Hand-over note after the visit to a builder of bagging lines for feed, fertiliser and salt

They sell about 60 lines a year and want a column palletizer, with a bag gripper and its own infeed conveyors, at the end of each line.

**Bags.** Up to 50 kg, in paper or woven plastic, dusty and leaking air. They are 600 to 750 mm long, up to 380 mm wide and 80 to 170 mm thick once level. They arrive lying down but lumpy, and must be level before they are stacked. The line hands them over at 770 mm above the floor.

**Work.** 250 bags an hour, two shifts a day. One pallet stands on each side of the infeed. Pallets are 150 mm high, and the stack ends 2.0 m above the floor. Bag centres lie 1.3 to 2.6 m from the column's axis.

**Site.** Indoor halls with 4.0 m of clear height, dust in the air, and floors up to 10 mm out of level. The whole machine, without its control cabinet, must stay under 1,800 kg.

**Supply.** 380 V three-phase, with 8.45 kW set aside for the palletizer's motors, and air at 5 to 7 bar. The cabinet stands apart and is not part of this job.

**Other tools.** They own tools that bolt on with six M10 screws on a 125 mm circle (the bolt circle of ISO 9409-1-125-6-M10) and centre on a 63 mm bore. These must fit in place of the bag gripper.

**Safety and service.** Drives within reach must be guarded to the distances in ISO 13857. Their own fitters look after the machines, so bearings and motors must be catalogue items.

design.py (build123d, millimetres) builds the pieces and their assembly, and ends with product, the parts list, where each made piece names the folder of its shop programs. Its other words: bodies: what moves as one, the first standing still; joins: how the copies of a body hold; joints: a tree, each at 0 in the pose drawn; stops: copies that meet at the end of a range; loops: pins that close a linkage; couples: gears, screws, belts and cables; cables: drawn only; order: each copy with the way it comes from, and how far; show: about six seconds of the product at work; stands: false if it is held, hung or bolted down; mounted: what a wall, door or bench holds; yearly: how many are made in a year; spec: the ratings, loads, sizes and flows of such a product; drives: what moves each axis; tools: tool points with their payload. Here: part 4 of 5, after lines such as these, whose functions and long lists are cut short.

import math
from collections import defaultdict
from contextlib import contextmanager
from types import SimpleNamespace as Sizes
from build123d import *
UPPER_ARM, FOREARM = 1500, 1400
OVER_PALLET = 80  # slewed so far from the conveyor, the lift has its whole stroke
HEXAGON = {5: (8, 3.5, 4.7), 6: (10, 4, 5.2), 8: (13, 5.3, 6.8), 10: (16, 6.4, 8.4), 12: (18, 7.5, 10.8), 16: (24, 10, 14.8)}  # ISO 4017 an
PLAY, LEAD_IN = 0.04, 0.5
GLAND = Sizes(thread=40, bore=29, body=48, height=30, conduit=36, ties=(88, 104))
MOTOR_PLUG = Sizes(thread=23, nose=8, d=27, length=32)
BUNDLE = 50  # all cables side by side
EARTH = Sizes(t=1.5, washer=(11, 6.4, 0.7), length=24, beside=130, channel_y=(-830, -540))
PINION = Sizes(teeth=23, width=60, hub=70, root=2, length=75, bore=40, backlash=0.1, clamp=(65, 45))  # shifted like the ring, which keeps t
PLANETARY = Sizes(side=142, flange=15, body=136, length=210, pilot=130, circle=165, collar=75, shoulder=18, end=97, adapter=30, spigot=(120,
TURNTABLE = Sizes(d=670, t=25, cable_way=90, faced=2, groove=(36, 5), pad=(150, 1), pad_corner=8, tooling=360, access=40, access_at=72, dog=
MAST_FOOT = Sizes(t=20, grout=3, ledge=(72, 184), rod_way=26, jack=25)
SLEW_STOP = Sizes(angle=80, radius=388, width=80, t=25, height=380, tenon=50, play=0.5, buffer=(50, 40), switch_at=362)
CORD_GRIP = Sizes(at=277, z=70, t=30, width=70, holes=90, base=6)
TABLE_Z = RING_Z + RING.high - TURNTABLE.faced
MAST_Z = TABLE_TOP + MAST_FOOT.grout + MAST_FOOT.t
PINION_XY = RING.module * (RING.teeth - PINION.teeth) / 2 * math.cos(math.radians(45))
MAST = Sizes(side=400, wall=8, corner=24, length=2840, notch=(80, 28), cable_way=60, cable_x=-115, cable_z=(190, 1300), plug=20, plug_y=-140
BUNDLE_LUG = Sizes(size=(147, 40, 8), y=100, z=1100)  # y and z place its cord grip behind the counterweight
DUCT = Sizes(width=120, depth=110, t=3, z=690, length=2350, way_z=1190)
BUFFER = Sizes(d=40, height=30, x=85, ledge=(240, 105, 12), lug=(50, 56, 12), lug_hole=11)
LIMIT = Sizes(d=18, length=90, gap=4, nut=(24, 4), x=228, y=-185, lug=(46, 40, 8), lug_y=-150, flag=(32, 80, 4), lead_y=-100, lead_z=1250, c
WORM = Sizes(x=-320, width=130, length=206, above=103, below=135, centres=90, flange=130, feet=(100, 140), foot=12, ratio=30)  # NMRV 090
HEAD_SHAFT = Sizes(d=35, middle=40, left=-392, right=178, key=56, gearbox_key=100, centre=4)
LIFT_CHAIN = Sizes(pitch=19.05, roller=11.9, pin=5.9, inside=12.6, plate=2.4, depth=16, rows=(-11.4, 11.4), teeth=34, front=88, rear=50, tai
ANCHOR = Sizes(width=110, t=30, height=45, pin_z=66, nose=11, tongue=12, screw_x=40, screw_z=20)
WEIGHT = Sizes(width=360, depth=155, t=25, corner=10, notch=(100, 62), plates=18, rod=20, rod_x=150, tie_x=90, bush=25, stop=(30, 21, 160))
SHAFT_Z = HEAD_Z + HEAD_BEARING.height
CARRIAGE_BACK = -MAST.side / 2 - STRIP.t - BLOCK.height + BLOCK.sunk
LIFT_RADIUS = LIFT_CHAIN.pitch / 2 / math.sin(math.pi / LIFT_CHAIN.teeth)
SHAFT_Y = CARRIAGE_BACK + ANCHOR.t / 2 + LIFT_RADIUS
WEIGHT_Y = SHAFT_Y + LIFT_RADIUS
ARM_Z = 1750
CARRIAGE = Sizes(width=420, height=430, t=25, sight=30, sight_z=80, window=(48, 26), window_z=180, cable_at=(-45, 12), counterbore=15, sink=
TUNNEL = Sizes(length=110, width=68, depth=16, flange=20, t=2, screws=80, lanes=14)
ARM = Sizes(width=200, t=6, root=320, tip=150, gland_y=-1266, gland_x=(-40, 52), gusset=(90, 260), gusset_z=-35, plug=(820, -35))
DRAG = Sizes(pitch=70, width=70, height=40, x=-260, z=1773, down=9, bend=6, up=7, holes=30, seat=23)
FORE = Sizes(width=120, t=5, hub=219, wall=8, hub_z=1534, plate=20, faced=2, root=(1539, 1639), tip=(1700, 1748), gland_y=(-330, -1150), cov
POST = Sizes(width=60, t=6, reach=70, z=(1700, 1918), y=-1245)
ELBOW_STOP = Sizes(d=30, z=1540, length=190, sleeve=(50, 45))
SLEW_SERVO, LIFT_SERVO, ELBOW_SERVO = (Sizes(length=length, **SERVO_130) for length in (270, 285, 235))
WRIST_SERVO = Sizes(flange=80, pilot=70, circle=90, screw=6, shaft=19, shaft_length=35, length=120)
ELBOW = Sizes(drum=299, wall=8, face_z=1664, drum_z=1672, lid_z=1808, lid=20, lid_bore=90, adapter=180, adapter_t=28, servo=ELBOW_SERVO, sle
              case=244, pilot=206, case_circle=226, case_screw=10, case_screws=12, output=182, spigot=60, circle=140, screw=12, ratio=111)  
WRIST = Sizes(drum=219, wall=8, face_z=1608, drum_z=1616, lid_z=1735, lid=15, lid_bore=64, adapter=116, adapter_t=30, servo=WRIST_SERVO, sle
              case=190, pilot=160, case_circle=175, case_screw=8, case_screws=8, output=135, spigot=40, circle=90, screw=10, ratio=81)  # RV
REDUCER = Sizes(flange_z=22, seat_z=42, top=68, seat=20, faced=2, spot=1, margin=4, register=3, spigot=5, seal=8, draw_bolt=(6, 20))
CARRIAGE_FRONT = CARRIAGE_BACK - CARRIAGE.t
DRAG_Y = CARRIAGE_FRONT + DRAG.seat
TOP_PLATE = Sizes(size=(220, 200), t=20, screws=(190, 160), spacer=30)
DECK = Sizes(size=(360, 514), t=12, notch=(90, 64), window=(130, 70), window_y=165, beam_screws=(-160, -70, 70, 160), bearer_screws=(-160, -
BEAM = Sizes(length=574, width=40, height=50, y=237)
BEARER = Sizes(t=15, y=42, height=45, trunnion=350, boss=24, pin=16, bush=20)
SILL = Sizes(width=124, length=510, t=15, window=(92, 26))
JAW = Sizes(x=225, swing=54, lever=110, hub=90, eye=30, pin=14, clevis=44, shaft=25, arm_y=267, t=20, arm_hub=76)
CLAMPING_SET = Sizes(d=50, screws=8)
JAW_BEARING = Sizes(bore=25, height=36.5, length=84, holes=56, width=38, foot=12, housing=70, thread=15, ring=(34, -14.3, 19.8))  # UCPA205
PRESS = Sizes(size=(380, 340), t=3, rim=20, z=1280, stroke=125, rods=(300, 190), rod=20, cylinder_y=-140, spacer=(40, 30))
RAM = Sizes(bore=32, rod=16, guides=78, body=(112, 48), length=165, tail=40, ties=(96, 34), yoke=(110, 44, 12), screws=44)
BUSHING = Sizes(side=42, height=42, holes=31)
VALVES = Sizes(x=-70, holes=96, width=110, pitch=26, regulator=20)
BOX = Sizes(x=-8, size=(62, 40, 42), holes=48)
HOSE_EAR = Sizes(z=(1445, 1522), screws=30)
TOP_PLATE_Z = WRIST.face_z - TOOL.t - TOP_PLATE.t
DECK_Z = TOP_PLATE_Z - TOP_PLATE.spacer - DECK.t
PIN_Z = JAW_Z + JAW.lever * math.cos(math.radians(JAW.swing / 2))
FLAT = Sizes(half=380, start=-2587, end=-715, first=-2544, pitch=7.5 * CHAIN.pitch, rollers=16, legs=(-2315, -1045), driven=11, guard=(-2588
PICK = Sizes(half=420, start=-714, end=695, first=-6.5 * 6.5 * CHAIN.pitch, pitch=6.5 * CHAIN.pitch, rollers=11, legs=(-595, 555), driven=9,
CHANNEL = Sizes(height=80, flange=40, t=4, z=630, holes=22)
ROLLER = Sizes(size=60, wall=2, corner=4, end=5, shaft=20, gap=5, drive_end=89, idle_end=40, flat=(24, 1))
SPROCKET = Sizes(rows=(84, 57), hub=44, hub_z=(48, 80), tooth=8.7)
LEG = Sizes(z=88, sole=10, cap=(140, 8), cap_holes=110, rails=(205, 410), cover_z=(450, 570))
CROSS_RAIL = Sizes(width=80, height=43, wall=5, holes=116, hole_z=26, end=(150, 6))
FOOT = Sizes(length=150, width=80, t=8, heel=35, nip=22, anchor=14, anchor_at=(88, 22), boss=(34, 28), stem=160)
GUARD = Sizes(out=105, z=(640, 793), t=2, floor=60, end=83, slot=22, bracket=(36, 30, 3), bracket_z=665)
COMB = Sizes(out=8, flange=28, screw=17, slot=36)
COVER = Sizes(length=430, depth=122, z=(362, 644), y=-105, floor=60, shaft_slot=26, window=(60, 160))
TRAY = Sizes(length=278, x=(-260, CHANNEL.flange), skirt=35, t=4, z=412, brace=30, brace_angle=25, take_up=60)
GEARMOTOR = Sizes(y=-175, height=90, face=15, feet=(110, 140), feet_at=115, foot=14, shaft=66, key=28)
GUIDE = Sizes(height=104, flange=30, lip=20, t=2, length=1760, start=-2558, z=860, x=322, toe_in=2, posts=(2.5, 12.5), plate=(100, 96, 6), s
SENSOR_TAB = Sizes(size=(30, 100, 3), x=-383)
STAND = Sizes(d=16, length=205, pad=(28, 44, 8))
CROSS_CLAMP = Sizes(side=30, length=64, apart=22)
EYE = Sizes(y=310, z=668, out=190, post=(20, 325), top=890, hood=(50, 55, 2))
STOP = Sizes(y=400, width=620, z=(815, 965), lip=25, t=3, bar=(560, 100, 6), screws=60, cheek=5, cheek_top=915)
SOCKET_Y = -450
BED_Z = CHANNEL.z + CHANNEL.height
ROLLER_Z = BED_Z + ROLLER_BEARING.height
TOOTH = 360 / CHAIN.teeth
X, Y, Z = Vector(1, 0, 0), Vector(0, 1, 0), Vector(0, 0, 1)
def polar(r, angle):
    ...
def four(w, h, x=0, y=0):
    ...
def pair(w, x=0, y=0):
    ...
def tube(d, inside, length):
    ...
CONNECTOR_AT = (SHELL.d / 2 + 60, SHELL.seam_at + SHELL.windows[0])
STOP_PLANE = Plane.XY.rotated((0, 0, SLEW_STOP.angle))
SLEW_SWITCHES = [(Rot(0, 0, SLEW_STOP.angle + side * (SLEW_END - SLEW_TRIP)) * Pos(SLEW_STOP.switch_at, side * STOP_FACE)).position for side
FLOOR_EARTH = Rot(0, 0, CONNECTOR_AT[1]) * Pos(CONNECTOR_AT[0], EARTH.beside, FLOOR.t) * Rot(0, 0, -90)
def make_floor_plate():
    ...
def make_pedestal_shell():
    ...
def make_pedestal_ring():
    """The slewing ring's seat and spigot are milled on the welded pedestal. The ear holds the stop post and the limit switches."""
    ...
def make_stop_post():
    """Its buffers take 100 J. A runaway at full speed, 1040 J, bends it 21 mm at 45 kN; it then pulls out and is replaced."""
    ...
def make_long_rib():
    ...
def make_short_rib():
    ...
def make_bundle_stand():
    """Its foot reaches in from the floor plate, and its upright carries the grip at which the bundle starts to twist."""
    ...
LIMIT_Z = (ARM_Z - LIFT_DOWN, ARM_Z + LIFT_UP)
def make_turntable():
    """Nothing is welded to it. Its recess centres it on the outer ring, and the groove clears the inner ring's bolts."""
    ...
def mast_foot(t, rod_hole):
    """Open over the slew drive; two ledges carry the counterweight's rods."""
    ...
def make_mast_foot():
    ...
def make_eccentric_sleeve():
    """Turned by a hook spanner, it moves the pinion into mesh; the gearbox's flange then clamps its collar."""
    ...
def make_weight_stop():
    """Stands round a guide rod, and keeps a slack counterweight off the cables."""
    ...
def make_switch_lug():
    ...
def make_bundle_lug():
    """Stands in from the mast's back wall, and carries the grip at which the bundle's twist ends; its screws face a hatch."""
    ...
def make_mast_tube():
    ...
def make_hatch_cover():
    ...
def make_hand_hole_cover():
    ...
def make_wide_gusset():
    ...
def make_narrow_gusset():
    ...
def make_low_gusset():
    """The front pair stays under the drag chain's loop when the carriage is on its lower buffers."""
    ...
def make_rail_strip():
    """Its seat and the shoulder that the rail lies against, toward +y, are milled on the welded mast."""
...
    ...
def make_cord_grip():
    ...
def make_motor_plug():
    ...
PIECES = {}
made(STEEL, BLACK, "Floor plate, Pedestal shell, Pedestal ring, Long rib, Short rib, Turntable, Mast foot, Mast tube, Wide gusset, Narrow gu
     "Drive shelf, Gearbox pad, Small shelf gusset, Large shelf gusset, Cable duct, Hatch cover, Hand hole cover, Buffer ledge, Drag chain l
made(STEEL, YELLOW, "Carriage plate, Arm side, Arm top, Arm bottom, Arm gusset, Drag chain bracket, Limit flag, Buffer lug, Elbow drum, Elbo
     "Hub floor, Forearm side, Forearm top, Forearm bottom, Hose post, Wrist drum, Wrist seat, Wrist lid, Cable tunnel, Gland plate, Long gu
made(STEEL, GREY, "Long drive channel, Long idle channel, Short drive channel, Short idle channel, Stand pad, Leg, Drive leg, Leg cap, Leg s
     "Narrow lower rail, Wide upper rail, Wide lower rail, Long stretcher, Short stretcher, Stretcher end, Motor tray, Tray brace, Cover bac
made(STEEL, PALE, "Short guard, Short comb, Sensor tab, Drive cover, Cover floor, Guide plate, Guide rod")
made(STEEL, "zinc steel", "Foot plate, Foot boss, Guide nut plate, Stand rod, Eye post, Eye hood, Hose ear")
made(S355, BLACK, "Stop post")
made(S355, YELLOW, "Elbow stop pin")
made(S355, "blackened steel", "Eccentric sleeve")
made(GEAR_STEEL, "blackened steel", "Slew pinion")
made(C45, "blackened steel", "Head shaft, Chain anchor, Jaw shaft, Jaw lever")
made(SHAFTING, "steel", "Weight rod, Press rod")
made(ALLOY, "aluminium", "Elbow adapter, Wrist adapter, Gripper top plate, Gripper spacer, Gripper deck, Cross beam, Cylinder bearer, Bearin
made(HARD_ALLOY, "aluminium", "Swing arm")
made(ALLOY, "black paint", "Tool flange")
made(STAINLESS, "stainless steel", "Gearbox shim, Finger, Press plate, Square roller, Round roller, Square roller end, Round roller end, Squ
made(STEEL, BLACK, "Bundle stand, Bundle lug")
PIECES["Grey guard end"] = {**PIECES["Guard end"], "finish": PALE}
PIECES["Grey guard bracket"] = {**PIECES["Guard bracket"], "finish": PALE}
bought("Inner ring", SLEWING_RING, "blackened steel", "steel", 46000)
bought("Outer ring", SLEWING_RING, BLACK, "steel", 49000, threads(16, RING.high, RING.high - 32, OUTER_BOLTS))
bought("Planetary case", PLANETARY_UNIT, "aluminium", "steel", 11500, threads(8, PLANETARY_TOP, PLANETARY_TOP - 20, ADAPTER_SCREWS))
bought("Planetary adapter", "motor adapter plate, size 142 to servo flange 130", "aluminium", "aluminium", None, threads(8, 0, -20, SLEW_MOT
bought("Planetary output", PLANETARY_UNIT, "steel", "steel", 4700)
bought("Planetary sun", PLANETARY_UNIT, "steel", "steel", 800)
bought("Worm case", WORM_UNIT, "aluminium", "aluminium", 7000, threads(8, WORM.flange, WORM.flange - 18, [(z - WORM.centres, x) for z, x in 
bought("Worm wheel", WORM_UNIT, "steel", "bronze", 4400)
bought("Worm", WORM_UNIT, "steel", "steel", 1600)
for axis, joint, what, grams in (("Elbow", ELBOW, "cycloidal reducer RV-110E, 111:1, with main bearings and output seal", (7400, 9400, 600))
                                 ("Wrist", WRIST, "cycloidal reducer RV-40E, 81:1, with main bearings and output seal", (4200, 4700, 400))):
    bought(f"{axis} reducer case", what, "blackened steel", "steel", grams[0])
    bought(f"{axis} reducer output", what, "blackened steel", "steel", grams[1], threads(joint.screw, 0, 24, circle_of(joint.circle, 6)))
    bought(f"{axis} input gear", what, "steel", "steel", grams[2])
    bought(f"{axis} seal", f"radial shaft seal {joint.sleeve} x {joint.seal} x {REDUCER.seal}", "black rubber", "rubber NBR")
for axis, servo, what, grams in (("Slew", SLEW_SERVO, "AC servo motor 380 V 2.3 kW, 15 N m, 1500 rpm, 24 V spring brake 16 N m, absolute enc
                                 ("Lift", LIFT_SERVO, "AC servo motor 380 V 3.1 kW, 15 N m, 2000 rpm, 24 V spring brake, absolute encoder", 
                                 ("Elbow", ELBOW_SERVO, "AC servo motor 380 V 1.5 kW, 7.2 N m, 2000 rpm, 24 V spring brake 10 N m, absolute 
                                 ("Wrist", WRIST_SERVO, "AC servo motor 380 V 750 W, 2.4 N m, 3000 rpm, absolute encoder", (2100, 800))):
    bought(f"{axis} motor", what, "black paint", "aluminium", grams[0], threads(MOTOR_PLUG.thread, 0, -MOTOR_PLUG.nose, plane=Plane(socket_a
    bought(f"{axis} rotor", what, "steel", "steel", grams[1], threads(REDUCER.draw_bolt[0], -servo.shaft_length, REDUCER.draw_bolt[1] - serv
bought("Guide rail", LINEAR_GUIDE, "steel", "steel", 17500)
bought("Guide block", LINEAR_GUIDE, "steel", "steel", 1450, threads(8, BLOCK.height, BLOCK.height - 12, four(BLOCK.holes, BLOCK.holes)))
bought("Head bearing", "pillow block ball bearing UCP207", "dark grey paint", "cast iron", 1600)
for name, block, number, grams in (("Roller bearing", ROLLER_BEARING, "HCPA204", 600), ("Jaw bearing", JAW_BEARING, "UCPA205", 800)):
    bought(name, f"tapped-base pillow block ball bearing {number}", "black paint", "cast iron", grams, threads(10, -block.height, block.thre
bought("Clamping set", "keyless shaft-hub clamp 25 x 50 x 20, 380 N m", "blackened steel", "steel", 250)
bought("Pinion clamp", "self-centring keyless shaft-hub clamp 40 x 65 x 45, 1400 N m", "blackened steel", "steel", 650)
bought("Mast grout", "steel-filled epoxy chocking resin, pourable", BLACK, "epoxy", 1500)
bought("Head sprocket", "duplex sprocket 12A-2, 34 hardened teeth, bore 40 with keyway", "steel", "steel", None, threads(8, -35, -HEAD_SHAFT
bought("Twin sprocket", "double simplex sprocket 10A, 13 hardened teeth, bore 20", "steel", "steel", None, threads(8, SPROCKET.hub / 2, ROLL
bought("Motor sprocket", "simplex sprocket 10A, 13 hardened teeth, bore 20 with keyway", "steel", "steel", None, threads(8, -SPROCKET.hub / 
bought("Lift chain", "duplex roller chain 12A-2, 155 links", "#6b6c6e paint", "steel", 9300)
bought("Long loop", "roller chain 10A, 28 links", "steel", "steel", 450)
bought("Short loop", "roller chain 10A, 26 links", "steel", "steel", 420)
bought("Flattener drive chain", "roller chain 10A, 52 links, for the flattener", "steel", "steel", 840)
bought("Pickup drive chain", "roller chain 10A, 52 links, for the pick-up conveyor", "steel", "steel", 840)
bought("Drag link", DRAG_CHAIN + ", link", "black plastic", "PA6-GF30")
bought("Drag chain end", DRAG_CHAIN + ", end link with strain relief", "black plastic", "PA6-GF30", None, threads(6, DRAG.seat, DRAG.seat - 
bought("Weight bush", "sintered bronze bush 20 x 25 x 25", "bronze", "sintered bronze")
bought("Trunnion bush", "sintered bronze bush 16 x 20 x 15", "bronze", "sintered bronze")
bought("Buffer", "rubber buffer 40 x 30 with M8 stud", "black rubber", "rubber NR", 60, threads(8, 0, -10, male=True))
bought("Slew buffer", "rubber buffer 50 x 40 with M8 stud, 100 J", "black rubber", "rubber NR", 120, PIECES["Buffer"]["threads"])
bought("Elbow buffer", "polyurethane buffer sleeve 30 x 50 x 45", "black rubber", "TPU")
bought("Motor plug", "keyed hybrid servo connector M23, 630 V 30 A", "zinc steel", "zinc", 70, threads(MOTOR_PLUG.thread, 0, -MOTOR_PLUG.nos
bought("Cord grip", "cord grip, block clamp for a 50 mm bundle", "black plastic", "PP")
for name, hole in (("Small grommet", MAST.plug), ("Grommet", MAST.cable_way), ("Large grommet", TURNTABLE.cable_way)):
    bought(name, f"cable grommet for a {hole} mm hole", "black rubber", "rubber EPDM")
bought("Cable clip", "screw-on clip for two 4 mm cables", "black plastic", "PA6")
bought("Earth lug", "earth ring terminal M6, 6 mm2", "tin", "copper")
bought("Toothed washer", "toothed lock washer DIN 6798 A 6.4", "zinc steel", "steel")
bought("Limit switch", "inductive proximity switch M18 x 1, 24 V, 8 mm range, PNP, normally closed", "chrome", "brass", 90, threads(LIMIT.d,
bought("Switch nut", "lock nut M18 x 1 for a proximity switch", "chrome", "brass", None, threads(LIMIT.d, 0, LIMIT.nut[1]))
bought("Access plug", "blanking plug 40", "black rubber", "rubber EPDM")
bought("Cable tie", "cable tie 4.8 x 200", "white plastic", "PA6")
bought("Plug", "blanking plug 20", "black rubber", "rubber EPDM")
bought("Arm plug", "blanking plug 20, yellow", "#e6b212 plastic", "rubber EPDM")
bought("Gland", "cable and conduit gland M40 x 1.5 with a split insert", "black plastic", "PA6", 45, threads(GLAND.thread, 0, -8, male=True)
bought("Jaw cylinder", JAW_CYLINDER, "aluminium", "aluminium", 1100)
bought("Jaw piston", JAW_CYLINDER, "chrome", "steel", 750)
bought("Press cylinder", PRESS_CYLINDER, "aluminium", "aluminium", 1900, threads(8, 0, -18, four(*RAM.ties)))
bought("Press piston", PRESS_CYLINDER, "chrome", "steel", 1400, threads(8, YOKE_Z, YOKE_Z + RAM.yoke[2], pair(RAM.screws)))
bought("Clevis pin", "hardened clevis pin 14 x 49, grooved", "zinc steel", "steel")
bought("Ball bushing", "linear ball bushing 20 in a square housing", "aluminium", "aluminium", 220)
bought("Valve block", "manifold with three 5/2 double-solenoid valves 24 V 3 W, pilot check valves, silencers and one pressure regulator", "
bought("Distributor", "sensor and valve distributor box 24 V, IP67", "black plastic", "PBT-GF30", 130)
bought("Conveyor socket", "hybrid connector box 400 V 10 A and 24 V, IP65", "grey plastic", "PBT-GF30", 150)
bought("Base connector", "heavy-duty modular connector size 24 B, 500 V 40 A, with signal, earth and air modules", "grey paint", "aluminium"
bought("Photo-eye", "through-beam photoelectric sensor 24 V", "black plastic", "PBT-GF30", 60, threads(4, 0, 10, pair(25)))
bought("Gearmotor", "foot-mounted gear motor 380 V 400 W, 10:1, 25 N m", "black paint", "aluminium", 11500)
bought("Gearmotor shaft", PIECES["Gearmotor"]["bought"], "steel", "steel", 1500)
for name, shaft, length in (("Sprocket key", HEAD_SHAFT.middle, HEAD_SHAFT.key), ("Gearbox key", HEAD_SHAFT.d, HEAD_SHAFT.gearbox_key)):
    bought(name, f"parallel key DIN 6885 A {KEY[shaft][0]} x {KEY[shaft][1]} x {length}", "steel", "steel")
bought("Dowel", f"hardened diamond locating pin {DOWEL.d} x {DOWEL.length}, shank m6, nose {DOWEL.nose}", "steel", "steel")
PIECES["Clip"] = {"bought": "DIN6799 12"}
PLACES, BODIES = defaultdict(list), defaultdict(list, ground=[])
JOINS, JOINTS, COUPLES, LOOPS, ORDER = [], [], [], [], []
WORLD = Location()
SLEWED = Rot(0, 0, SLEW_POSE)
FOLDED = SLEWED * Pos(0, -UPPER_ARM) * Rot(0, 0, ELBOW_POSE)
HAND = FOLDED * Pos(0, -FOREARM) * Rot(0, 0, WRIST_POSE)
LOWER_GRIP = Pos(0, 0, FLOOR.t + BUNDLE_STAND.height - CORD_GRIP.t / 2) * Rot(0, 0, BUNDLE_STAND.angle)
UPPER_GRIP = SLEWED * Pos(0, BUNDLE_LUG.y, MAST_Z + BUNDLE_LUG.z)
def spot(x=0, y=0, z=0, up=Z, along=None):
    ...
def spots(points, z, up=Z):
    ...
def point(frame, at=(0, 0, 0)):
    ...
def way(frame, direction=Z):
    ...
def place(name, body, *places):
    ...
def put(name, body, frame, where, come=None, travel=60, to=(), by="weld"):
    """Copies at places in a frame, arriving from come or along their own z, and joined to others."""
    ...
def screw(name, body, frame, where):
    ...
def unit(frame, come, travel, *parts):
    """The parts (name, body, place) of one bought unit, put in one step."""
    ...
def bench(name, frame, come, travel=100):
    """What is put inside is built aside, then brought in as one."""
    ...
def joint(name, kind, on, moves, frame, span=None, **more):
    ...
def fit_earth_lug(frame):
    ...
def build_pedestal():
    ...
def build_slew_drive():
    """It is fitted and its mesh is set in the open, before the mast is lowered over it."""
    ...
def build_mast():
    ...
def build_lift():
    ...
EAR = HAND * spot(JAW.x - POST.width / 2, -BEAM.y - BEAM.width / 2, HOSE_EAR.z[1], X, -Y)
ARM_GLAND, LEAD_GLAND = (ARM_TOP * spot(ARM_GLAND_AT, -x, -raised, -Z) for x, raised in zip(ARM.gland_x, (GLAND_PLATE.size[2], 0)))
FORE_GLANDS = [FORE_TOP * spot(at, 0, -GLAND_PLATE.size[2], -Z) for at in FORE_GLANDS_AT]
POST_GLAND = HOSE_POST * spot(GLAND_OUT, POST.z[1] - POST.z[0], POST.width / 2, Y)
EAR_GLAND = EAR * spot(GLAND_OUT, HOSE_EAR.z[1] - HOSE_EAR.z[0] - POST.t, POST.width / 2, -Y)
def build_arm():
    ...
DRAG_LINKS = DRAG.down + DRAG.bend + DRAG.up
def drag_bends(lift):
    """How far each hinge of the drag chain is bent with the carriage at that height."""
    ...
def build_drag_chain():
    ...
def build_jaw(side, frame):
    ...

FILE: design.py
def build_gripper():
    sides, deck_top = {"left": HAND * Rot(0, 0, 180), "right": HAND}, DECK_Z + DECK.t
    with bench("gripper", WORLD, -Z, 150):
        put("Bearing sill", "hand", HAND, spots(pair(2 * JAW.x), DECK_Z - BEAM.height - SILL.t))
        put("Cross beam", "hand", WORLD, [frame * Pos(0, -BEAM.y, DECK_Z - BEAM.height) for frame in sides.values()])
        for side, frame in sides.items():
            build_jaw(side, frame)
        for side, frame in sides.items():
            bearer = frame * spot(0, -BEARER.y, DECK_Z, -Y)
            with bench(f"{side} bearer", frame, [Y * -30, Z * 120]):
                plate_copy = put("Cylinder bearer", "hand", bearer, spot())
                put("Trunnion bush", "hand", bearer, spots(pair(2 * BEARER.trunnion, y=PIN_Z - DECK_Z), 0), to=plate_copy, by="press")
        put("Gripper deck", "hand", HAND, spot(z=DECK_Z))
        screw("Cap screw M8x25", "hand", HAND, spots(BEAM_SCREWS, deck_top))
        screw("Cap screw M6x25", "hand", HAND, spots(BEARER_SCREWS, deck_top))
        cylinder = HAND * Pos(0, PRESS.cylinder_y, DECK_Z)
        unit(WORLD, -Z, 500, ("Press cylinder", "hand", cylinder), ("Press piston", "press", cylinder))
        screw("Cap screw M8x25", "hand", cylinder, spots(four(*RAM.ties), DECK.t))
        put("Ball bushing", "hand", HAND, spots(four(*PRESS.rods), deck_top))
        screw("Cap screw M5x55", "hand", HAND, spots(BUSHING_SCREWS, deck_top + BUSHING.height))
        with bench("press plate", WORLD, -Z, 700):
            put("Press plate", "press", HAND, spot(PRESS.size[0] / 2, 0, PRESS.z, -X, Z))
            put("Press rod", "press", HAND, spots(four(*PRESS.rods), PRESS.z + PRESS.t))
            screw("Button screw M8x16", "press", HAND, spots(four(*PRESS.rods), PRESS.z, -Z))
            put("Press spacer", "press", HAND, spot(0, PRESS.cylinder_y, PRESS.z + PRESS.t))
        screw("Button screw M8x45", "press", HAND, spots(YOKE_SCREWS, PRESS.z, -Z))
        front = HAND * spot(0, -BEAM.y - BEAM.width / 2, DECK_Z - BEAM.height / 2, -Y)
        put("Valve block", "hand", front, spot(VALVES.x))
        screw("Cap screw M6x30", "hand", front, spots(pair(VALVES.holes, VALVES.x), 18))
        put("Hose ear", "hand", EAR, spot(), X)
        screw("Cap screw M6x16", "hand", front, spots(pair(HOSE_EAR.screws, JAW.x), POST.t))
        put("Gland", "hand", WORLD, EAR_GLAND)
        put("Distributor", "hand", HAND, spot(BOX.x, -BEAM.y, deck_top))
        screw("Cap screw M5x50", "hand", HAND, spots(pair(BOX.holes, BOX.x, -BEAM.y), deck_top + BOX.size[2]))
        put("Gripper spacer", "hand", HAND, [spot(x, 0, deck_top, Z, Y) for x, _ in pair(TOP_PLATE.screws[0])])
    screw("Cap screw M8x60", "hand", HAND, spots(four(*TOP_PLATE.screws), TOP_PLATE_Z + TOP_PLATE.t))
    ties = place("Cable tie", "hand", *[EAR_GLAND * Pos(0, 0, GLAND.height + z) for z in GLAND.ties])
    ORDER.append({"put": ties, "in_place": "tied"})  # round the conduit
    joint("press", "slide", "hand", "press", cylinder, [-PRESS.stroke, 0])


def build_leg_frame(c, label, width, y, foot_angles):
    frame, driven, legs = HAND * Pos(0, y), y == c.legs[1], []
    with bench(f"{label} legs {c.legs.index(y) + 1}", WORLD, Z):
        for side in (-1, 1):
            leg = put("Drive leg" if driven and side < 0 else "Leg", "ground", frame, spot(side * c.half, 0, LEG.z, Z, X * side))
            put("Leg sole", "ground", frame, spot(side * (c.half + CHANNEL.flange / 2), 0, LEG.z - LEG.sole, Z, Y * -side), -Z, to=leg)
            put("Leg cap", "ground", frame, spot(side * (c.half + CHANNEL.flange / 2), 0, LEG_TOP, Z, Y * -side), to=leg)
            legs += leg
        put(f"{width} lower rail", "ground", frame, spot(z=LEG.rails[0]), Y, 120, legs)
        upper = put(f"{width} upper rail", "ground", frame, spot(z=LEG.rails[1]), Y, 120, legs)
        if driven:
            slope = math.radians(TRAY.brace_angle)
            tray = put("Motor tray", "ground", frame, spot(-c.half - TRAY.x[1], TRAY_Y, TRAY.z, X, -Z), -Y, to=upper + legs[:1])
            foot = spot(TRAY.brace / 2 - c.half - TRAY.x[1], -CHANNEL.height / 2, TRAY.z - 26 - BRACE_LENGTH * math.sin(slope), -X, Vector(0, -math.cos(slope), math.sin(slope)))
            put("Tray brace", "ground", frame, foot, to=tray + legs[:1])
            put("Cover back", "ground", frame, spot(-c.half - CHANNEL.flange - GUARD.t, up=X), -X, to=tray + legs[:1])
        for side, angle in zip((-1, 1), foot_angles):
            foot = frame * Pos(side * (c.half + CHANNEL.holes), 0) * Rot(0, 0, angle)
            with bench(f"foot {len(PLACES['Foot plate']) + 1}", WORLD, -Z, 110):
                put("Foot boss", "ground", foot, spot(z=FOOT.t), to=put("Foot plate", "ground", foot, spot()))
                put(f"Stud M16x{FOOT.stem}", "ground", foot, spot(z=FOOT.t + 2 + FOOT.stem))
                for z in (FOOT.t + FOOT.boss[1], LEG.z - LEG.sole - HEXAGON[16][2]):
                    put("Nut M16", "ground", foot, spot(z=z), travel=150)


def build_roller(c, label, shape, k):
    body, length = f"{label} roller {k + 1}", c.half - ROLLER.gap
    axis = HAND * spot(0, roller_y(c, k), ROLLER_Z, -X, Z)
    roller = axis * Rot(0, 0, TOOTH * (1 - 1.5 * (k % 2)))
    bearings = [HAND * spot(side * (c.half + CHANNEL.holes), roller_y(c, k), ROLLER_Z, X * -side, Y * -side) for side in (-1, 1)]
    with bench(body, WORLD, Z):
        shaft = put(f"{shape} roller shaft", body, roller, spot())
        ends = put(f"{shape} roller end", body, roller, [spot(z=side * (length - ROLLER.end), up=Z * side) for side in (-1, 1)], travel=110, to=shaft)  # TIG
        put(f"{shape} roller", body, roller, spot(z=-length), travel=2 * c.half + 100, to=ends)
        for bearing in bearings:
            put("Roller bearing", "ground", bearing, spot(), -Z, 110)
        wheel = fit_sprocket("Twin sprocket", body, roller * Pos(0, 0, c.half), X, ROLLER.flat[1])
    joint(body, "hinge", "ground", body, axis)
    return wheel


def fit_sprocket(name, body, frame, screw_side, flat=0):
    wheel = put(name, body, frame, spot())
    screw("Set screw M8x12", body, frame, spot(screw_side.X * (ROLLER.shaft / 2 - flat + 12), 0, SET_SCREW_AT, screw_side))
    return body, wheel[0]


def stand_feet(c, side):
    if c is FLAT:
        return [HAND * spot(side * (c.half + CHANNEL.holes), y, BED_Z, Z, X * side) for y in POST_Y]
    return [HAND * spot(side * (c.half + CHANNEL.t), EYE.y, EYE.z, X * side)]


def weld_brackets(c, name, sheet, at):
    for y, z in at:
        bracket = put(name, "ground", HAND, spot(-c.half - CHANNEL.t - BRACKET_SPAN / 2, y - BRACKET_HOLE, z - GUARD.bracket[1] / 2, Z, Y), X, 130, sheet)
        put("Nut M6", "ground", HAND, spot(-c.half - CHANNEL.t - GUARD.bracket[2], y, z, -X), [Y * 30, X * 60], to=bracket)


def fit_guard(c, label, length, paint):
    wall, leg = -c.half - GUARD.out, c.legs[1]
    on_leg, on_channel = [(leg, z) for z in LEG.cover_z], [(y, GUARD.bracket_z) for y in c.brackets]
    with bench(f"{label} cover", HAND, -X, 150):
        cover = put("Drive cover", "ground", HAND, spot(wall, leg + COVER.y, COVER.z[0]))
        weld_brackets(c, "Grey guard bracket", cover, on_leg)
        put("Cover floor", "ground", HAND, spot(wall + COVER.floor / 2, leg + COVER.y, COVER.z[0] - GUARD.t), -Z, to=cover)
    top_screws = [(top_screw_x(c), roller_y(c, k)) for k in c.top_screws]
    with bench(f"{label} comb", WORLD, Z, 120):
        comb = put(f"{length} comb", "ground", HAND, spot(-c.half - COMB.out - c.comb_flange * GUARD.t / 2, comb_start(c), COMB_Z, Y * -c.comb_flange, X * c.comb_flange))
        put("Nut M6", "ground", HAND, spots(top_screws, GUARD.z[1] - 2 * GUARD.t, -Z), travel=80, to=comb)
    with bench(f"{label} guard", HAND, -X, 240):
        hood = put(f"{length} guard", "ground", HAND, spot(wall, c.guard[1], GUARD.z[0], -Y))
        weld_brackets(c, f"{paint} bracket", hood, on_channel)
        put(f"{paint} end", "ground", HAND, spot(wall, c.guard[0], GUARD.z[0], -Y), to=hood)
        if c is PICK:
            put(f"{paint} end", "ground", HAND, spot(wall, c.guard[1] + GUARD.t, GUARD.z[0], -Y), Y, to=hood)
        else:
            put("Sensor tab", "ground", HAND, spot(SENSOR_TAB.x, GUIDE.start + GUIDE.length - GUIDE.sight + 10, GUARD.z[1] + SENSOR_TAB.size[1] / 2, Y, -X), Z, to=hood)
    screw("Bolt M6x12", "ground", HAND, spots(top_screws, GUARD.z[1]))
    for y, z in on_leg + on_channel:
        screw("Button screw M6x16", "ground", HAND, spot(-c.half, y, z, X))


def build_conveyor(c, label, length, width, shape, foot_angles):
    for y, angles in zip(c.legs, foot_angles):
        build_leg_frame(c, label, width, y, angles)
    ends = [HAND * spot(0, y + side * CROSS_RAIL.width / 2, LEG.rails[0] - CROSS_RAIL.height / 2, Y * side, X * -side) for y, side in zip(c.legs, (1, -1))]
    with bench(f"{label} stretcher", WORLD, Z):
        stretcher = put(f"{length} stretcher", "ground", HAND, spot(0, sum(c.legs) / 2, LEG.rails[0], Z, Y))
        put("Stretcher end", "ground", WORLD, ends, Z, to=stretcher)
    for end in ends:
        holes = pair(CROSS_RAIL.holes, y=CROSS_RAIL.height / 2 - CROSS_RAIL.hole_z)
        screw("Bolt M10x25", "ground", end, spots(holes, CROSS_RAIL.end[1]))
        put("Nut M10", "ground", end, spots(holes, -CROSS_RAIL.wall, -Z), [Z * -20, Y * -50])
    for side, kind in ((-1, "drive"), (1, "idle")):
        x = side * (c.half + CHANNEL.holes)
        with bench(f"{label} {kind} side", WORLD, Z, 200):
            channel = put(f"{length} {kind} channel", "ground", HAND, spot(side * c.half, c.start, CHANNEL_MID, Y, X * side))
            for foot in stand_feet(c, side):
                put("Stand pad", "ground", foot, spot(z=-CHANNEL.t - STAND.pad[2]), [Z * -10, X * 60], to=channel)
                put("Stand rod", "ground", foot, spot())
                put("Bolt M8x25", "ground", foot, spot(z=-CHANNEL.t - STAND.pad[2], up=-Z), [Z * -27, X * 60])
        holes = [(x, y) for leg in c.legs for y, _ in pair(LEG.cap_holes, leg)]
        screw("Bolt M8x25", "ground", HAND, spots(holes, LEG_TOP, -Z))
        put("Nut M8", "ground", HAND, spots(holes, CHANNEL.z + CHANNEL.t), [Z * 20, X * 50 * side])
    wheels = [build_roller(c, label, shape, k) for k in range(c.rollers)]
    for side in (-1, 1):
        put("Bolt M10x16", "ground", HAND, spots([(side * (c.half + CHANNEL.holes), y) for y in bearing_screws(c)], BED_Z - CHANNEL.t, -Z), [Z * -18, X * 50 * side])
    motor = HAND * spot(-c.half - GEARMOTOR.face, c.legs[1] + GEARMOTOR.y, TRAY.z + GEARMOTOR.height, -X, -Y)
    unit(motor, [Z * -90, X * 330], 0, ("Gearmotor", "ground", motor), ("Gearmotor shaft", label, motor))
    feet = four(*GEARMOTOR.feet, GEARMOTOR.feet_at - c.half - GEARMOTOR.face, c.legs[1] + GEARMOTOR.y)
    for x, y in feet:
        put("Bolt M10x35", "ground", HAND, spot(x, y, TRAY.z + GEARMOTOR.foot), [Z * 45, Y * math.copysign(200, y - c.legs[1] - GEARMOTOR.y)])
    put("Nut M10", "ground", HAND, spots(feet, TRAY.z - TRAY.t, -Z))
    driver = fit_sprocket("Motor sprocket", label, motor * Pos(0, 0, -GEARMOTOR.face), -X)
    joint(label, "hinge", "ground", label, motor)
    for k in sorted(range(c.rollers - 1), key=lambda k: abs(k - c.driven)):
        name = f"{label.capitalize()} drive chain" if k == c.driven else f"{length} loop"
        chain = place(name, "ground", HAND * spot(-c.half - SPROCKET.rows[k % 2], roller_y(c, k), ROLLER_Z, X if k % 2 else -X))
        ORDER.append({"put": chain, "in_place": "wound"})
        near, far = wheels[k:k + 2]
        for led, leader in [(near, driver), (far, driver)] if k == c.driven else [(near, far) if k < c.driven else (far, near)]:
            COUPLES.append({"follows": led[0], "drive": leader[0], "ratio": 1, "between": [led[1], leader[1]], "belt": chain[0]})


def fit_cross_clamp(frame):
    put("Cross clamp", "ground", frame, spot(), travel=90)
    screw("Set screw M8x12", "ground", frame, spot(-STAND.d / 2 - 12, up=-X))
    return frame * spot(CROSS_CLAMP.apart + GUIDE.rod[0] / 2 + 12, up=X)


def build_end_stop():
    with bench("end stop", WORLD, Z):
        bar = put("Stop bar", "ground", HAND, spot(0, STOP.bar[0] + STOP.bar[1] / 2, BED_Z))
        cheeks = put("Stop cheek", "ground", HAND, [spot(x, STOP.y + STOP.t, BED_Z + STOP.bar[2], X) for x, _ in pair(STOP.width - 4 * STOP.cheek, -STOP.cheek / 2)], Z, to=bar)
        put("End stop", "ground", HAND, spot(-STOP.width / 2, STOP.y, STOP.z[0], X), -Y, to=cheeks)
    for side in (-1, 1):
        holes = [(side * (PICK.half + CHANNEL.holes), y) for y in STOP_SCREW_Y]
        screw("Cap screw M8x20", "ground", HAND, spots(holes, BED_Z + STOP.bar[2]))
        put("Nut M8", "ground", HAND, spots(holes, BED_Z - CHANNEL.t, -Z), [Z * -12, X * 50 * side])


def build_photo_eye(side):
    lock = fit_cross_clamp(stand_feet(PICK, side)[0] * Pos(0, 0, EYE.out - CHANNEL.t))
    post = HAND * Pos(side * (PICK.half + EYE.out), EYE.y + CROSS_CLAMP.apart, EYE.top)
    width, height, t = EYE.hood
    hood = post * spot(width / 2, HOOD_POST, -height, -X, -Y)
    eye = hood * spot(t, height / 2 - 4, width / 2, X)
    put("Eye post", "ground", post, spot(z=-t, up=-Z), Z, 250)
    screw("Set screw M8x12", "ground", lock, spot())
    with bench(f"photo-eye {len(PLACES['Eye post'])}", WORLD, Z):
        put("Eye hood", "ground", hood, spot())
        put("Photo-eye", "ground", eye, spot(), travel=80)
        screw("Cap screw M4x10", "ground", eye, spots(pair(25), -t, -Z))
    screw("Button screw M8x16", "ground", post, spot())


def build_side_guide(side):
    guide = HAND * Pos(side * GUIDE.x, GUIDE.start, GUIDE.z) * Rot(0, 0, side * GUIDE.toe_in)
    posts = [(guide.inverse() * foot).position for foot in stand_feet(FLAT, side)]
    locks = [fit_cross_clamp(guide * spot(p.X, p.Y, 0, Z, -Y)) for p in posts]
    lips = [guide * spot(side * GUIDE.flange, p.Y - CROSS_CLAMP.apart, 0, X * side) for p in posts]
    with bench(f"side guide {len(PLACES['Side guide']) + 1}", guide, X * -side, 160):
        put("Side guide", "ground", guide, spot(up=Y, along=X * side))
        for lip, end in zip(lips, (-1, 1)):
            put("Guide nut plate", "ground", lip, spot(z=-GUIDE.t - GUIDE.plate[2]), X * end, 400)
            with bench(f"guide arm {len(PLACES['Guide rod']) + 1}", lip, Z):
                put("Guide rod", "ground", lip, spot(z=GUIDE.plate[2]), to=put("Guide plate", "ground", lip, spot()))
            screw("Cap screw M6x16", "ground", lip, spots(four(*GUIDE.screws), GUIDE.plate[2]))
    screw("Set screw M8x12", "ground", WORLD, locks)


CHANNEL_EARTHS = [HAND * spot(c.half + CHANNEL.t, y, CHANNEL_MID, X) for c, y in zip((FLAT, PICK), EARTH.channel_y)]


def connect_conveyors():
    socket = HAND * spot(PICK.half + CHANNEL.t, SOCKET_Y, CHANNEL_MID, X)
    put("Conveyor socket", "ground", socket, spot())
    screw("Cap screw M5x55", "ground", socket, spots(pair(BOX.holes), BOX.size[2]))
    put("Nut M5", "ground", socket, spots(pair(BOX.holes), -CHANNEL.t, -Z))
    for earth in CHANNEL_EARTHS:
        fit_earth_lug(earth)
        put("Nut M6", "ground", earth, spot(z=-CHANNEL.t, up=-Z))


build_pedestal()
build_slew_drive()
build_mast()
build_lift()
build_arm()
build_drag_chain()
build_gripper()
build_conveyor(PICK, "pickup", "Short", "Wide", "Round", [(10, 190), (255, 255)])
build_end_stop()
fit_guard(PICK, "pickup", "Short", "Grey guard")
build_conveyor(FLAT, "flattener", "Long", "Narrow", "Square", [(155, 210), (160, 160)])
fit_guard(FLAT, "flattener", "Long", "Guard")
connect_conveyors()
for hand_side in (-1, 1):
    build_photo_eye(hand_side)
    build_side_guide(hand_side)

# ================================================================ Cables and air
CABLES = []


def via(body, frame, *stations, bundled=True):
    return [(body, Vector(point(frame, at)), Vector(way(frame, heading)).normalized(), bundled) for at, heading in stations]


def cable(d, finish, stations, lane=(0, 0), plug=()):
    """lane: its place in the bundle, as radius and angle, kept without twist until it leaves for its plug."""
    across, before, through = Plane((0, 0, 0), z_dir=stations[0][2]).x_dir, stations[0][2], []
    for k, (body, at, heading, bundled) in enumerate([*stations, *plug]):
        across = (across - (before + heading) * (across.dot(heading) / (1.001 + before.dot(heading)))).normalized()
        u, v = polar(*lane) if bundled and k < len(stations) else (0, 0)
        through.append([body, [round(c, 1) for c in at + across * u + heading.cross(across) * v], [round(c, 3) for c in heading]])
        before = heading
    CABLES.append({"d": d, "finish": finish, "through": through})


GRIP_FACES = [((0, 0, z), Z) for z, _ in pair(CORD_GRIP.t)]

def lay_robot_cables():
    x, (low, z), duct, half = MAST.cable_x, (MAST_Z + z for z in MAST.cable_z), (MAST.side + DUCT.depth) / 2, MAST.side / 2
    mouth, foot = ((0, 0, GLAND.height), Z), ((0, 0, -8), Z)
    riser = via("ground", Rot(0, 0, CONNECTOR_AT[1]), ((CONNECTOR_AT[0] - 26, 0, 90), -X), ((115, 0, 90), -X)) + via("ground", LOWER_GRIP, *GRIP_FACES) + via("mast", UPPER_GRIP, *GRIP_FACES)
    out_of_mast = riser + via("mast", SLEWED, ((x, half - MAST.wall, z), Y), ((x, half, z), Y))
    up_duct = out_of_mast + via("mast", SLEWED, ((x, duct + 5, z + 65), Z))
    down_duct = out_of_mast + via("mast", SLEWED, ((x, duct + 15, z - 75), -Z), ((x, duct + 15, low + 75), -Z), ((x, half, low), -Y))
    links = [s for k in range(DRAG_LINKS) for s in via(f"drag link {k + 1}", PLACES["Drag link"][k], ((0, DRAG.pitch / 2, 0), Y))]
    to_carriage = (up_duct + via("mast", SLEWED, ((x, duct, 1815), Z), ((x - 70, duct, DUCT.z + DUCT.way_z), -X), ((DRAG.x, 180, 1890), -Y), ((DRAG.x, 80, 1895), -Y), ((DRAG.x, DRAG_FIXED_Y, DRAG.z + 45), -Z)) + links
                   + via("carriage", SLEWED, ((DRAG.x, DRAG_Y, DRAG_END_Z + DRAG.pitch), Z)))

    def to_elbow(lane, gland=ARM_GLAND):
        """Side by side through the tunnel, then along the upper arm to a gland."""
        y, level = CARRIAGE_BACK + (TUNNEL.depth - TUNNEL.t) / 2, ARM_Z + TUNNEL_AT[1] + (lane - 1.5) * TUNNEL.lanes
        tunnel = [((end, y, level), X) for end in (-CARRIAGE.width / 2, CARRIAGE.cable_at[0] - 25)]
        return (to_carriage + via("carriage", SLEWED, *tunnel, ((CARRIAGE.cable_at[0] + 15, CARRIAGE_FRONT - 20, level), -Y), bundled=False)
                + via("carriage", gland, ((-70, 0, -75), X), foot, mouth))

    over_elbow = (via("carriage", SLEWED, ((ARM.gland_x[0], ARM.gland_y - 15, 2000), Z), ((0, -UPPER_ARM - 20, 2185), -Y))
                  + via("forearm", FOLDED, ((30, FORE.gland_y[0], 1950), -Z)) + via("forearm", FORE_GLANDS[0], ((0, 0, GLAND.height), -Z)))
    to_wrist = over_elbow + via("forearm", FORE_GLANDS[0], ((0, 0, -8), -Z), ((45, 0, -52), X)) + via("forearm", FORE_GLANDS[1], ((-45, 0, -40), X), foot, mouth)
    to_hand = (via("forearm", HAND, ((-175, 150, 2005), -X), ((-300, 95, 1890), -Z)) + via("hand", HAND, ((-130, -135, 1720), X - Y * 0.7 - Z * 0.1), ((70, -255, 1700), X - Y * 0.4 - Z * 0.2))
               + via("hand", EAR_GLAND, ((0, 0, GLAND.height + GLAND.ties[1]), -Z), ((0, 0, GLAND.height), -Z)))
    socket = lambda axis, body, s: via(body, PLACES[f"{axis} motor"][0] * spot(*socket_at(s), Y), ((0, 0, MOTOR_PLUG.length), -Z), ((0, 0, -MOTOR_PLUG.nose), -Z))
    cable(11, "black rubber", down_duct + via("mast", SLEWED, ((x, PINION_XY, low + 90), Z)), (18, 315), socket("Slew", "mast", SLEW_SERVO))
    cable(12, "black rubber", up_duct + via("mast", SLEWED, ((x, duct, DUCT.z + DUCT.length), Z), ((x - 65, duct, 3100), -X), ((-235, duct, 3040), -Z), ((-280, 240, 2990), -X)), (17, 225), socket("Lift", "mast", LIFT_SERVO))
    cable(10, "black rubber", to_elbow(0, LEAD_GLAND), (6.5, 0), socket("Elbow", "carriage", ELBOW_SERVO))
    cable(9, "black rubber", to_elbow(3) + to_wrist, (6.5, 180), socket("Wrist", "forearm", WRIST_SERVO))
    round_post = via("forearm", FOLDED, ((-FORE.width / 2, POST.y + POST.width, POST.z[1] - 70), Z * 0.5 - X - Y * 0.8))
    to_gripper = to_wrist + round_post + via("forearm", POST_GLAND, foot, mouth) + to_hand + via("hand", HAND, ((JAW.x, -297, HOSE_EAR.z[0]), -Z), ((145, -315, 1385), -X))
    cable(7, "#d8d8d2 plastic", to_elbow(1) + to_gripper + via("hand", HAND, ((30, -300, 1480), Z), ((BOX.x, -257, 1535), Y)), (6.5, 270))
    cable(8, "#d9c23a plastic", to_elbow(2) + to_gripper + via("hand", HAND, ((VALVES.x + VALVES.width / 2, -266, 1462), -X)), (6.5, 90))
    cable(GLAND.conduit, "black rubber", via("carriage", ARM_GLAND, mouth) + over_elbow)
    cable(GLAND.conduit, "black rubber", via("forearm", POST_GLAND, mouth) + to_hand)
    for height, angle, up in zip(LIMIT_Z, (150, 120), (-1, 1)):
        y, out = LIMIT.lead_y, MAST_Z + LIMIT.lead_z + 2.2 * up
        over_hatch = [((half, BUNDLE_LUG.y, out), X), ((half + 25, BUNDLE_LUG.y - 25, out), -Y), ((half + 4, y + 40, out), -Y), ((half + 4, y, out + 40 * up), Z * up)]
        clipped = [((half + 2.3, y, clip), Z * up) for clip in LIMIT.clips[::up] if min(out, height) < clip < max(out, height)]
        cable(4, "black rubber", riser, (17, angle), via("mast", SLEWED, *over_hatch, *clipped, ((half + 4, y, height - 90 * up), Z * up),
                                                       ((LIMIT.x - 5, y + 28, height - 20 * up), Z * up), ((LIMIT.x, LIMIT.y + LIMIT.length, height), -Y)))


def lay_gripper_lines():
    port = lambda dx, z: ((VALVES.x + dx, -309, z), -Y)
    for side, name in ((-1, "left cylinder"), (1, "right cylinder")):
        ends = [((side * (BEARER.trunnion + 8), 0, PIN_Z - 54), Z)], [((side * (BEARER.trunnion + x), y, PIN_Z - 46), X * side) for x, y in ((40, -28), (169, 0))]
        for k, end in enumerate(ends):
            under = via("hand", HAND, port(side * VALVES.pitch, 1458 + 20 * k), ((side * 65 - 30, -340, 1400), -Z), ((side * (60 + 12 * k), -250, 1345), Y), ((side * 130, -25 - 10 * k, 1350), X * side), ((side * 270, -25 - 10 * k, 1370), X * side + Z * 0.3))
            cable(8, "black plastic", under + via(name, HAND, *end))
        lead = via("hand", HAND, ((BOX.x + side * 10, -217, 1522), Y), ((side * 60, -185, 1522), X * side), ((side * 300, -90, 1535), X * side + Y))
        cable(4, "black rubber", lead + via(name, HAND, ((side * (BEARER.trunnion + 28), 0, PIN_Z + 39), X * side)))
    front = PRESS.cylinder_y - RAM.body[1] / 2
    cable(8, "black plastic", via("hand", HAND, ((VALVES.x, -320, 1442), -Z), ((-21, front, DECK_Z - RAM.length + 14), Y)))
    cable(8, "black plastic", via("hand", HAND, ((VALVES.x, -304, 1442), -Z), ((VALVES.x + 15, -255, 1405), Y), ((-30, -200, 1450), Z), ((-21, front, DECK_Z - 14), Y)))
    cable(4, "black rubber", via("hand", HAND, ((BOX.x, -257, 1521), -Y), ((VALVES.x + VALVES.pitch + 11, -291, 1521), -X)))


def lay_conveyor_cables():
    far = PICK.half + CHANNEL.flange + 12
    plug = lambda y: [((far + 20, SOCKET_Y + y, CHANNEL.z - 10), Z), ((PICK.half + CHANNEL.t + BOX.size[2], SOCKET_Y + y, CHANNEL_MID), -X)]
    terminal = lambda c: ((260 - c.half - GEARMOTOR.face, c.legs[1] + GEARMOTOR.y - 100, TRAY.z + GEARMOTOR.height), -Y)
    cable(9, "black rubber", via("ground", HAND, terminal(FLAT), ((-75, -1390, 400), -Z + X * 0.3), ((45, -1325, 235), X - Z + Y * 0.5), ((170, -1260, 105), X - Z * 0.6 + Y * 0.5), ((far, -1110, 30), Y + X * 0.5), ((far + 40, -700, 250), Y + Z), *plug(-12)))
    cable(9, "black rubber", via("ground", HAND, terminal(PICK), ((0, 150, 590), X), ((far - 30, -100, 600), -Y), *plug(-1)))
    for side in (-1, 1):
        x = side * (PICK.half + EYE.out)
        across = [((-PICK.half, 200, 610), X), ((300, 190, 612), X)] if side < 0 else []
        cable(4, "black rubber", via("ground", HAND, ((x, EYE.y + 52, EYE.top - 53), -Z), ((x - side * 15, EYE.y + 75, 680), -Z), ((x - side * 30, EYE.y, 620), -Y), *across, ((far, 0, 612 + side * 3), -Y), *plug(10 + 3 * side)))


def lay_earth_leads():
    barrel, web = ((EARTH.length, 0, 3.5), X), PICK.half + CHANNEL.t
    socket = lambda out: ((web + out, SOCKET_Y - BOX.size[0] / 2, CHANNEL_MID), Y)
    for lead in (via("ground", FLOOR_EARTH, barrel, ((EARTH.beside - 60, 0, 18), X)),
                 via("ground", CHANNEL_EARTHS[0], barrel) + via("ground", HAND, ((web + 12, PICK.start, CHANNEL_MID), Y), socket(22)),
                 via("ground", CHANNEL_EARTHS[1], barrel) + via("ground", HAND, socket(8))):
        cable(5, "#7fb52a plastic", lead)


def lay_switch_leads():
    base = Rot(0, 0, CONNECTOR_AT[1])
    for switch, out, z in zip(SLEW_SWITCHES, (SLEW_STOP.width, 0), (70, 90)):
        round_post = via("ground", STOP_PLANE.location, ((SLEW_STOP.radius + 0.7 * out, 0, 150), Y)) if out else []
        cable(4, "black rubber", via("ground", Pos(switch), ((0, 0, TABLE_Z - LIMIT.gap - LIMIT.length), -Z)) + round_post + via("ground", base, ((CONNECTOR_AT[0], -60, z), Y)))
    front = PRESS.cylinder_y - RAM.body[1] / 2
    cable(4, "black rubber", via("hand", HAND, ((12, front - 1, DECK_Z - 40), -Y - Z), ((20, -BEAM.y, DECK_Z - BEAM.height - 14), -Y), ((20, -280, DECK_Z - 20), Z), ((BOX.x + 20, -257, 1521), Y)))


def lay_chain_line():
    over = [((0, SHAFT_Y + y, SHAFT_Z + z), Vector(0, z, -y)) for y, z in (polar(LIFT_RADIUS, a) for a in range(180, -1, -45))]
    cable(LIFT_CHAIN.pin, PIECES["Lift chain"]["finish"], via("carriage", SLEWED, ((0, SHAFT_Y - LIFT_RADIUS, ANCHOR_Z + ANCHOR.pin_z), Z))
          + via("mast", SLEWED, *over) + via("counterweight", SLEWED, ((0, WEIGHT_Y, WEIGHT_ANCHOR_Z + ANCHOR.pin_z), -Z)))


def lay_bundle_sleeve():
    cable(BUNDLE, "black plastic", via("ground", LOWER_GRIP, GRIP_FACES[1]) + via("mast", UPPER_GRIP, GRIP_FACES[0]))


lay_robot_cables()
lay_gripper_lines()
lay_conveyor_cables()
lay_earth_leads()
lay_switch_leads()
lay_chain_line()
lay_bundle_sleeve()


# ================================================================ The working cycle
def lifted(start, end, seconds, **also):
    stride = int(math.copysign(2 * DRAG.pitch, end - start))
    heights = [h for h in range(-8 * stride, 8 * stride, stride) if min(start, end) < h < max(start, end)] + [end]
    steps = []
    for before, h in zip([start] + heights, heights):
        bends = {f"drag link {k}": round(b - drawn, 2) for k, (b, drawn) in enumerate(zip(drag_bends(h), drag_bends(0)), 1) if k not in (1, DRAG.down + 3)}
        others = {name: round(a + (b - a) * (h - start) / (end - start), 1) for name, (a, b) in also.items()}
        steps.append({"move": {"lift": h, **others, **bends}, "seconds": round(seconds * (h - before) / (end - start), 2), "steady": True})
    return steps


PICK_AT, CARRY_AT, DROP_AT = -320, 420, -280
PRESSED = 50  # the press plate on a bag 140 thick
SHOW = [
    *lifted(0, PICK_AT, 1.0, flattener=(0, 540), pickup=(0, 540)),
    {"move": {"left jaw": JAW.swing, "right jaw": JAW.swing, "press": -PRESSED}, "seconds": 0.5},
    *lifted(PICK_AT, CARRY_AT, 1.2),
    {"move": {"slew": OVER_PALLET, "elbow": -45, "wrist": 55}, "seconds": 2},
    *lifted(CARRY_AT, DROP_AT, 1.1),
    {"move": {"left jaw": 0, "right jaw": 0, "press": -PRESS.stroke}, "seconds": 0.5},
    *lifted(DROP_AT, 0, 0.5),
    {"move": {"slew": 0, "elbow": 0, "wrist": 0}, "seconds": 2},
    {"move": {"press": 0}, "seconds": 0.4},
]

if __name__ == "__main__":
    def copies(name, piece):
        return [where * piece for where in PLACES[name]]

    assembly = Compound(children=[
        *copies("Floor plate", make_floor_plate()),  # Floor plate
        *copies("Pedestal shell", make_pedestal_shell()),  # Pedestal shell
        *copies("Long rib", make_long_rib()),  # Long rib
        *copies("Short rib", make_short_rib()),  # Short rib
        *copies("Bundle stand", make_bundle_stand()),  # Bundle stand
        *copies("Pedestal ring", make_pedestal_ring()),  # Pedestal ring
        *copies("Slew buffer", buffer(*SLEW_STOP.buffer)),  # Slew buffer
        *copies("Cord grip", make_cord_grip()),  # Cord grip
        *copies("Earth lug", make_earth_lug()),  # Earth lug
        *copies("Toothed washer", tube(*EARTH.washer)),  # Toothed washer
        *copies("Base connector", make_base_connector()),  # Base connector
        *copies("Inner ring", make_inner_ring()),  # Inner ring
        *copies("Outer ring", make_outer_ring()),  # Outer ring
        *copies("Turntable", make_turntable()),  # Turntable
        *copies("Stop post", make_stop_post()),  # Stop post
        *copies("Mast grout", mast_foot(MAST_FOOT.grout, MAST_FOOT.rod_way)),  # Mast grout
        *copies("Mast foot", make_mast_foot()),  # Mast foot
        *copies("Weight stop", make_weight_stop()),  # Weight stop
        *copies("Switch lug", make_switch_lug()),  # Switch lug
        *copies("Bundle lug", make_bundle_lug()),  # Bundle lug
        *copies("Access plug", blanking_plug(TURNTABLE.access)),  # Access plug
        *copies("Mast tube", make_mast_tube()),  # Mast tube
        *copies("Wide gusset", make_wide_gusset()),  # Wide gusset
        *copies("Narrow gusset", make_narrow_gusset()),  # Narrow gusset
        *copies("Low gusset", make_low_gusset()),  # Low gusset
        *copies("Rail strip", make_rail_strip()),  # Rail strip
        *copies("Head flange", make_head_flange()),  # Head flange
        *copies("Drive shelf", make_drive_shelf()),  # Drive shelf
        *copies("Gearbox pad", make_gearbox_pad()),  # Gearbox pad
        *copies("Small shelf gusset", make_small_shelf_gusset()),  # Small shelf gusset
        *copies("Large shelf gusset", make_large_shelf_gusset()),  # Large shelf gusset
        *copies("Cable duct", make_cable_duct()),  # Cable duct
        *copies("Buffer ledge", make_buffer_ledge()),  # Buffer ledge
        *copies("Drag chain lug", make_drag_chain_lug()),  # Drag chain lug
        *copies("Planetary case", make_planetary_case()),  # Planetary case
        *copies("Planetary output", make_planetary_output()),  # Planetary output
        *copies("Planetary sun", input_shaft(SLEW_SERVO, 40, 20, PLANETARY.length - 20.1)),  # Planetary sun
        *copies("Slew pinion", make_slew_pinion()),  # Slew pinion
        *copies("Pinion clamp", clamping_set(PINION.bore, *PINION.clamp)),  # Pinion clamp
        *copies("Eccentric sleeve", make_eccentric_sleeve()),  # Eccentric sleeve
        *copies("Planetary adapter", make_planetary_adapter()),  # Planetary adapter
        *copies("Slew motor", servo_case(SLEW_SERVO)),  # Slew motor
        *copies("Slew rotor", servo_rotor(SLEW_SERVO)),  # Slew rotor
        *copies("Motor plug", make_motor_plug()),  # Motor plug
        *copies("Guide rail", make_guide_rail()),  # Guide rail
        *copies("Guide block", make_guide_block()),  # Guide block
        *copies("Buffer", buffer(BUFFER.d, BUFFER.height)),  # Buffer
        *copies("Limit switch", make_limit_switch()),  # Limit switch
        *copies("Switch nut", make_switch_nut()),  # Switch nut
        *copies("Plug", blanking_plug(MAST.plug)),  # Plug
        *copies("Large grommet", grommet(TURNTABLE.cable_way)),  # Large grommet
        *copies("Grommet", grommet(MAST.cable_way)),  # Grommet
        *copies("Small grommet", grommet(MAST.plug)),  # Small grommet
        *copies("Cable clip", make_cable_clip()),  # Cable clip
        *copies("Weight rod", make_weight_rod()),  # Weight rod
        *copies("Weight plate", make_weight_plate()),  # Weight plate
        *copies("Weight hanger", make_weight_hanger()),  # Weight hanger
        *copies("Weight bush", tube(WEIGHT.bush + PLAY, WEIGHT.rod + 0.1, WEIGHT.t)),  # Weight bush
        *copies("Chain anchor", make_chain_anchor()),  # Chain anchor
        *copies("Head plate", make_head_plate()),  # Head plate
        *copies("Head shaft", make_head_shaft()),  # Head shaft
        *copies("Sprocket key", key(HEAD_SHAFT.middle, HEAD_SHAFT.key)),  # Sprocket key
        *copies("Head sprocket", sprocket(LIFT_CHAIN, LIFT_CHAIN.rows, 11.6, 70, (-30, 44), HEAD_SHAFT.middle, 32, keyed=True)),  # Head sprocket
        *copies("Head bearing", make_head_bearing()),  # Head bearing
        *copies("Gearbox key", key(HEAD_SHAFT.d, HEAD_SHAFT.gearbox_key)),  # Gearbox key
        *copies("Gearbox shim", make_gearbox_shim()),  # Gearbox shim
        *copies("Worm case", make_worm_case()),  # Worm case
        *copies("Worm wheel", make_worm_wheel()),  # Worm wheel
        *copies("Worm", input_shaft(LIFT_SERVO, 40, 36, WORM.flange + 80)),  # Worm
        *copies("Lift motor", servo_case(LIFT_SERVO)),  # Lift motor
        *copies("Lift rotor", servo_rotor(LIFT_SERVO)),  # Lift rotor
        *copies("Elbow drum", make_elbow_drum()),  # Elbow drum
        *copies("Elbow seat", make_elbow_seat()),  # Elbow seat
        *copies("Elbow lid", make_elbow_lid()),  # Elbow lid
        *copies("Arm side", make_arm_side()),  # Arm side
        *copies("Carriage plate", make_carriage_plate()),  # Carriage plate
        *copies("Arm bottom", make_arm_bottom()),  # Arm bottom
        *copies("Arm top", make_arm_top()),  # Arm top
        *copies("Arm gusset", make_arm_gusset()),  # Arm gusset
        *copies("Drag chain bracket", make_drag_chain_bracket()),  # Drag chain bracket
        *copies("Limit flag", make_limit_flag()),  # Limit flag
        *copies("Buffer lug", make_buffer_lug()),  # Buffer lug
        *copies("Arm plug", blanking_plug(MAST.plug)),  # Arm plug
        *copies("Gland", make_gland()),  # Gland
        *copies("Gland plate", make_gland_plate()),  # Gland plate
        *copies("Cable tunnel", make_cable_tunnel()),  # Cable tunnel
        *copies("Cable tie", tube(GLAND.conduit + 3, GLAND.conduit, 4.8)),  # Cable tie
        *copies("Lift chain", make_lift_chain()),  # Lift chain
        *copies("Hatch cover", make_hatch_cover()),  # Hatch cover
        *copies("Hand hole cover", make_hand_hole_cover()),  # Hand hole cover

        *copies("Elbow reducer case", reducer_case(ELBOW)),  # Elbow reducer case
        *copies("Elbow reducer output", reducer_output(ELBOW)),  # Elbow reducer output
        *copies("Elbow input gear", reducer_input(ELBOW)),  # Elbow input gear
        *copies("Elbow adapter", make_elbow_adapter()),  # Elbow adapter
        *copies("Elbow seal", tube(ELBOW.seal + 0.1, ELBOW.sleeve, REDUCER.seal)),  # Elbow seal
        *copies("Elbow motor", servo_case(ELBOW_SERVO)),  # Elbow motor
        *copies("Elbow rotor", servo_rotor(ELBOW_SERVO)),  # Elbow rotor
        *copies("Wrist drum", make_wrist_drum()),  # Wrist drum
        *copies("Wrist seat", make_wrist_seat()),  # Wrist seat
        *copies("Wrist lid", make_wrist_lid()),  # Wrist lid
        *copies("Forearm side", make_forearm_side()),  # Forearm side
        *copies("Forearm hub", make_forearm_hub()),  # Forearm hub
        *copies("Forearm bottom", make_forearm_bottom()),  # Forearm bottom
        *copies("Forearm top", make_forearm_top()),  # Forearm top
        *copies("Hub floor", make_hub_floor()),  # Hub floor
        *copies("Hub plate", make_hub_plate()),  # Hub plate
        *copies("Elbow stop pin", make_elbow_stop_pin()),  # Elbow stop pin
        *copies("Elbow buffer", tube(ELBOW_STOP.sleeve[0], ELBOW_STOP.d - 0.5, ELBOW_STOP.sleeve[1])),  # Elbow buffer
        *copies("Hose post", make_hose_post()),  # Hose post
        *copies("Dowel", make_dowel()),  # Dowel
        *copies("Hub cover", make_hub_cover()),  # Hub cover
        *copies("Wrist reducer case", reducer_case(WRIST)),  # Wrist reducer case
        *copies("Wrist reducer output", reducer_output(WRIST)),  # Wrist reducer output
        *copies("Wrist input gear", reducer_input(WRIST)),  # Wrist input gear
        *copies("Wrist adapter", make_wrist_adapter()),  # Wrist adapter
        *copies("Wrist seal", tube(WRIST.seal + 0.1, WRIST.sleeve, REDUCER.seal)),  # Wrist seal
        *copies("Wrist motor", servo_case(WRIST_SERVO)),  # Wrist motor
        *copies("Wrist rotor", servo_rotor(WRIST_SERVO)),  # Wrist rotor
        *copies("Tool flange", make_tool_flange()),  # Tool flange
        *copies("Gripper top plate", make_gripper_top_plate()),  # Gripper top plate
        *copies("Drag link", drag_link()),  # Drag link
        *copies("Drag chain end", drag_link(end=True)),  # Drag chain end
        *copies("Bearing sill", make_bearing_sill()),  # Bearing sill
        *copies("Cross beam", make_cross_beam()),  # Cross beam
        *copies("Jaw shaft", make_jaw_shaft()),  # Jaw shaft
        *copies("Jaw lever", make_jaw_lever()),  # Jaw lever
        *copies("Clamping set", clamping_set(JAW.shaft, CLAMPING_SET.d, JAW.t)),  # Clamping set
        *copies("Jaw bearing", tapped_pillow_block(JAW_BEARING)),  # Jaw bearing
        *copies("Swing arm", make_swing_arm()),  # Swing arm
        *copies("Finger bar", make_finger_bar()),  # Finger bar
        *copies("Finger holder", make_finger_holder()),  # Finger holder
        *copies("Finger", make_finger()),  # Finger
        *copies("Jaw cylinder", make_jaw_cylinder()),  # Jaw cylinder
        *copies("Jaw piston", make_jaw_piston()),  # Jaw piston
        *copies("Clevis pin", make_clevis_pin()),  # Clevis pin
        *copies("Clip", make_clip()),  # Clip
        *copies("Cylinder bearer", make_cylinder_bearer()),  # Cylinder bearer
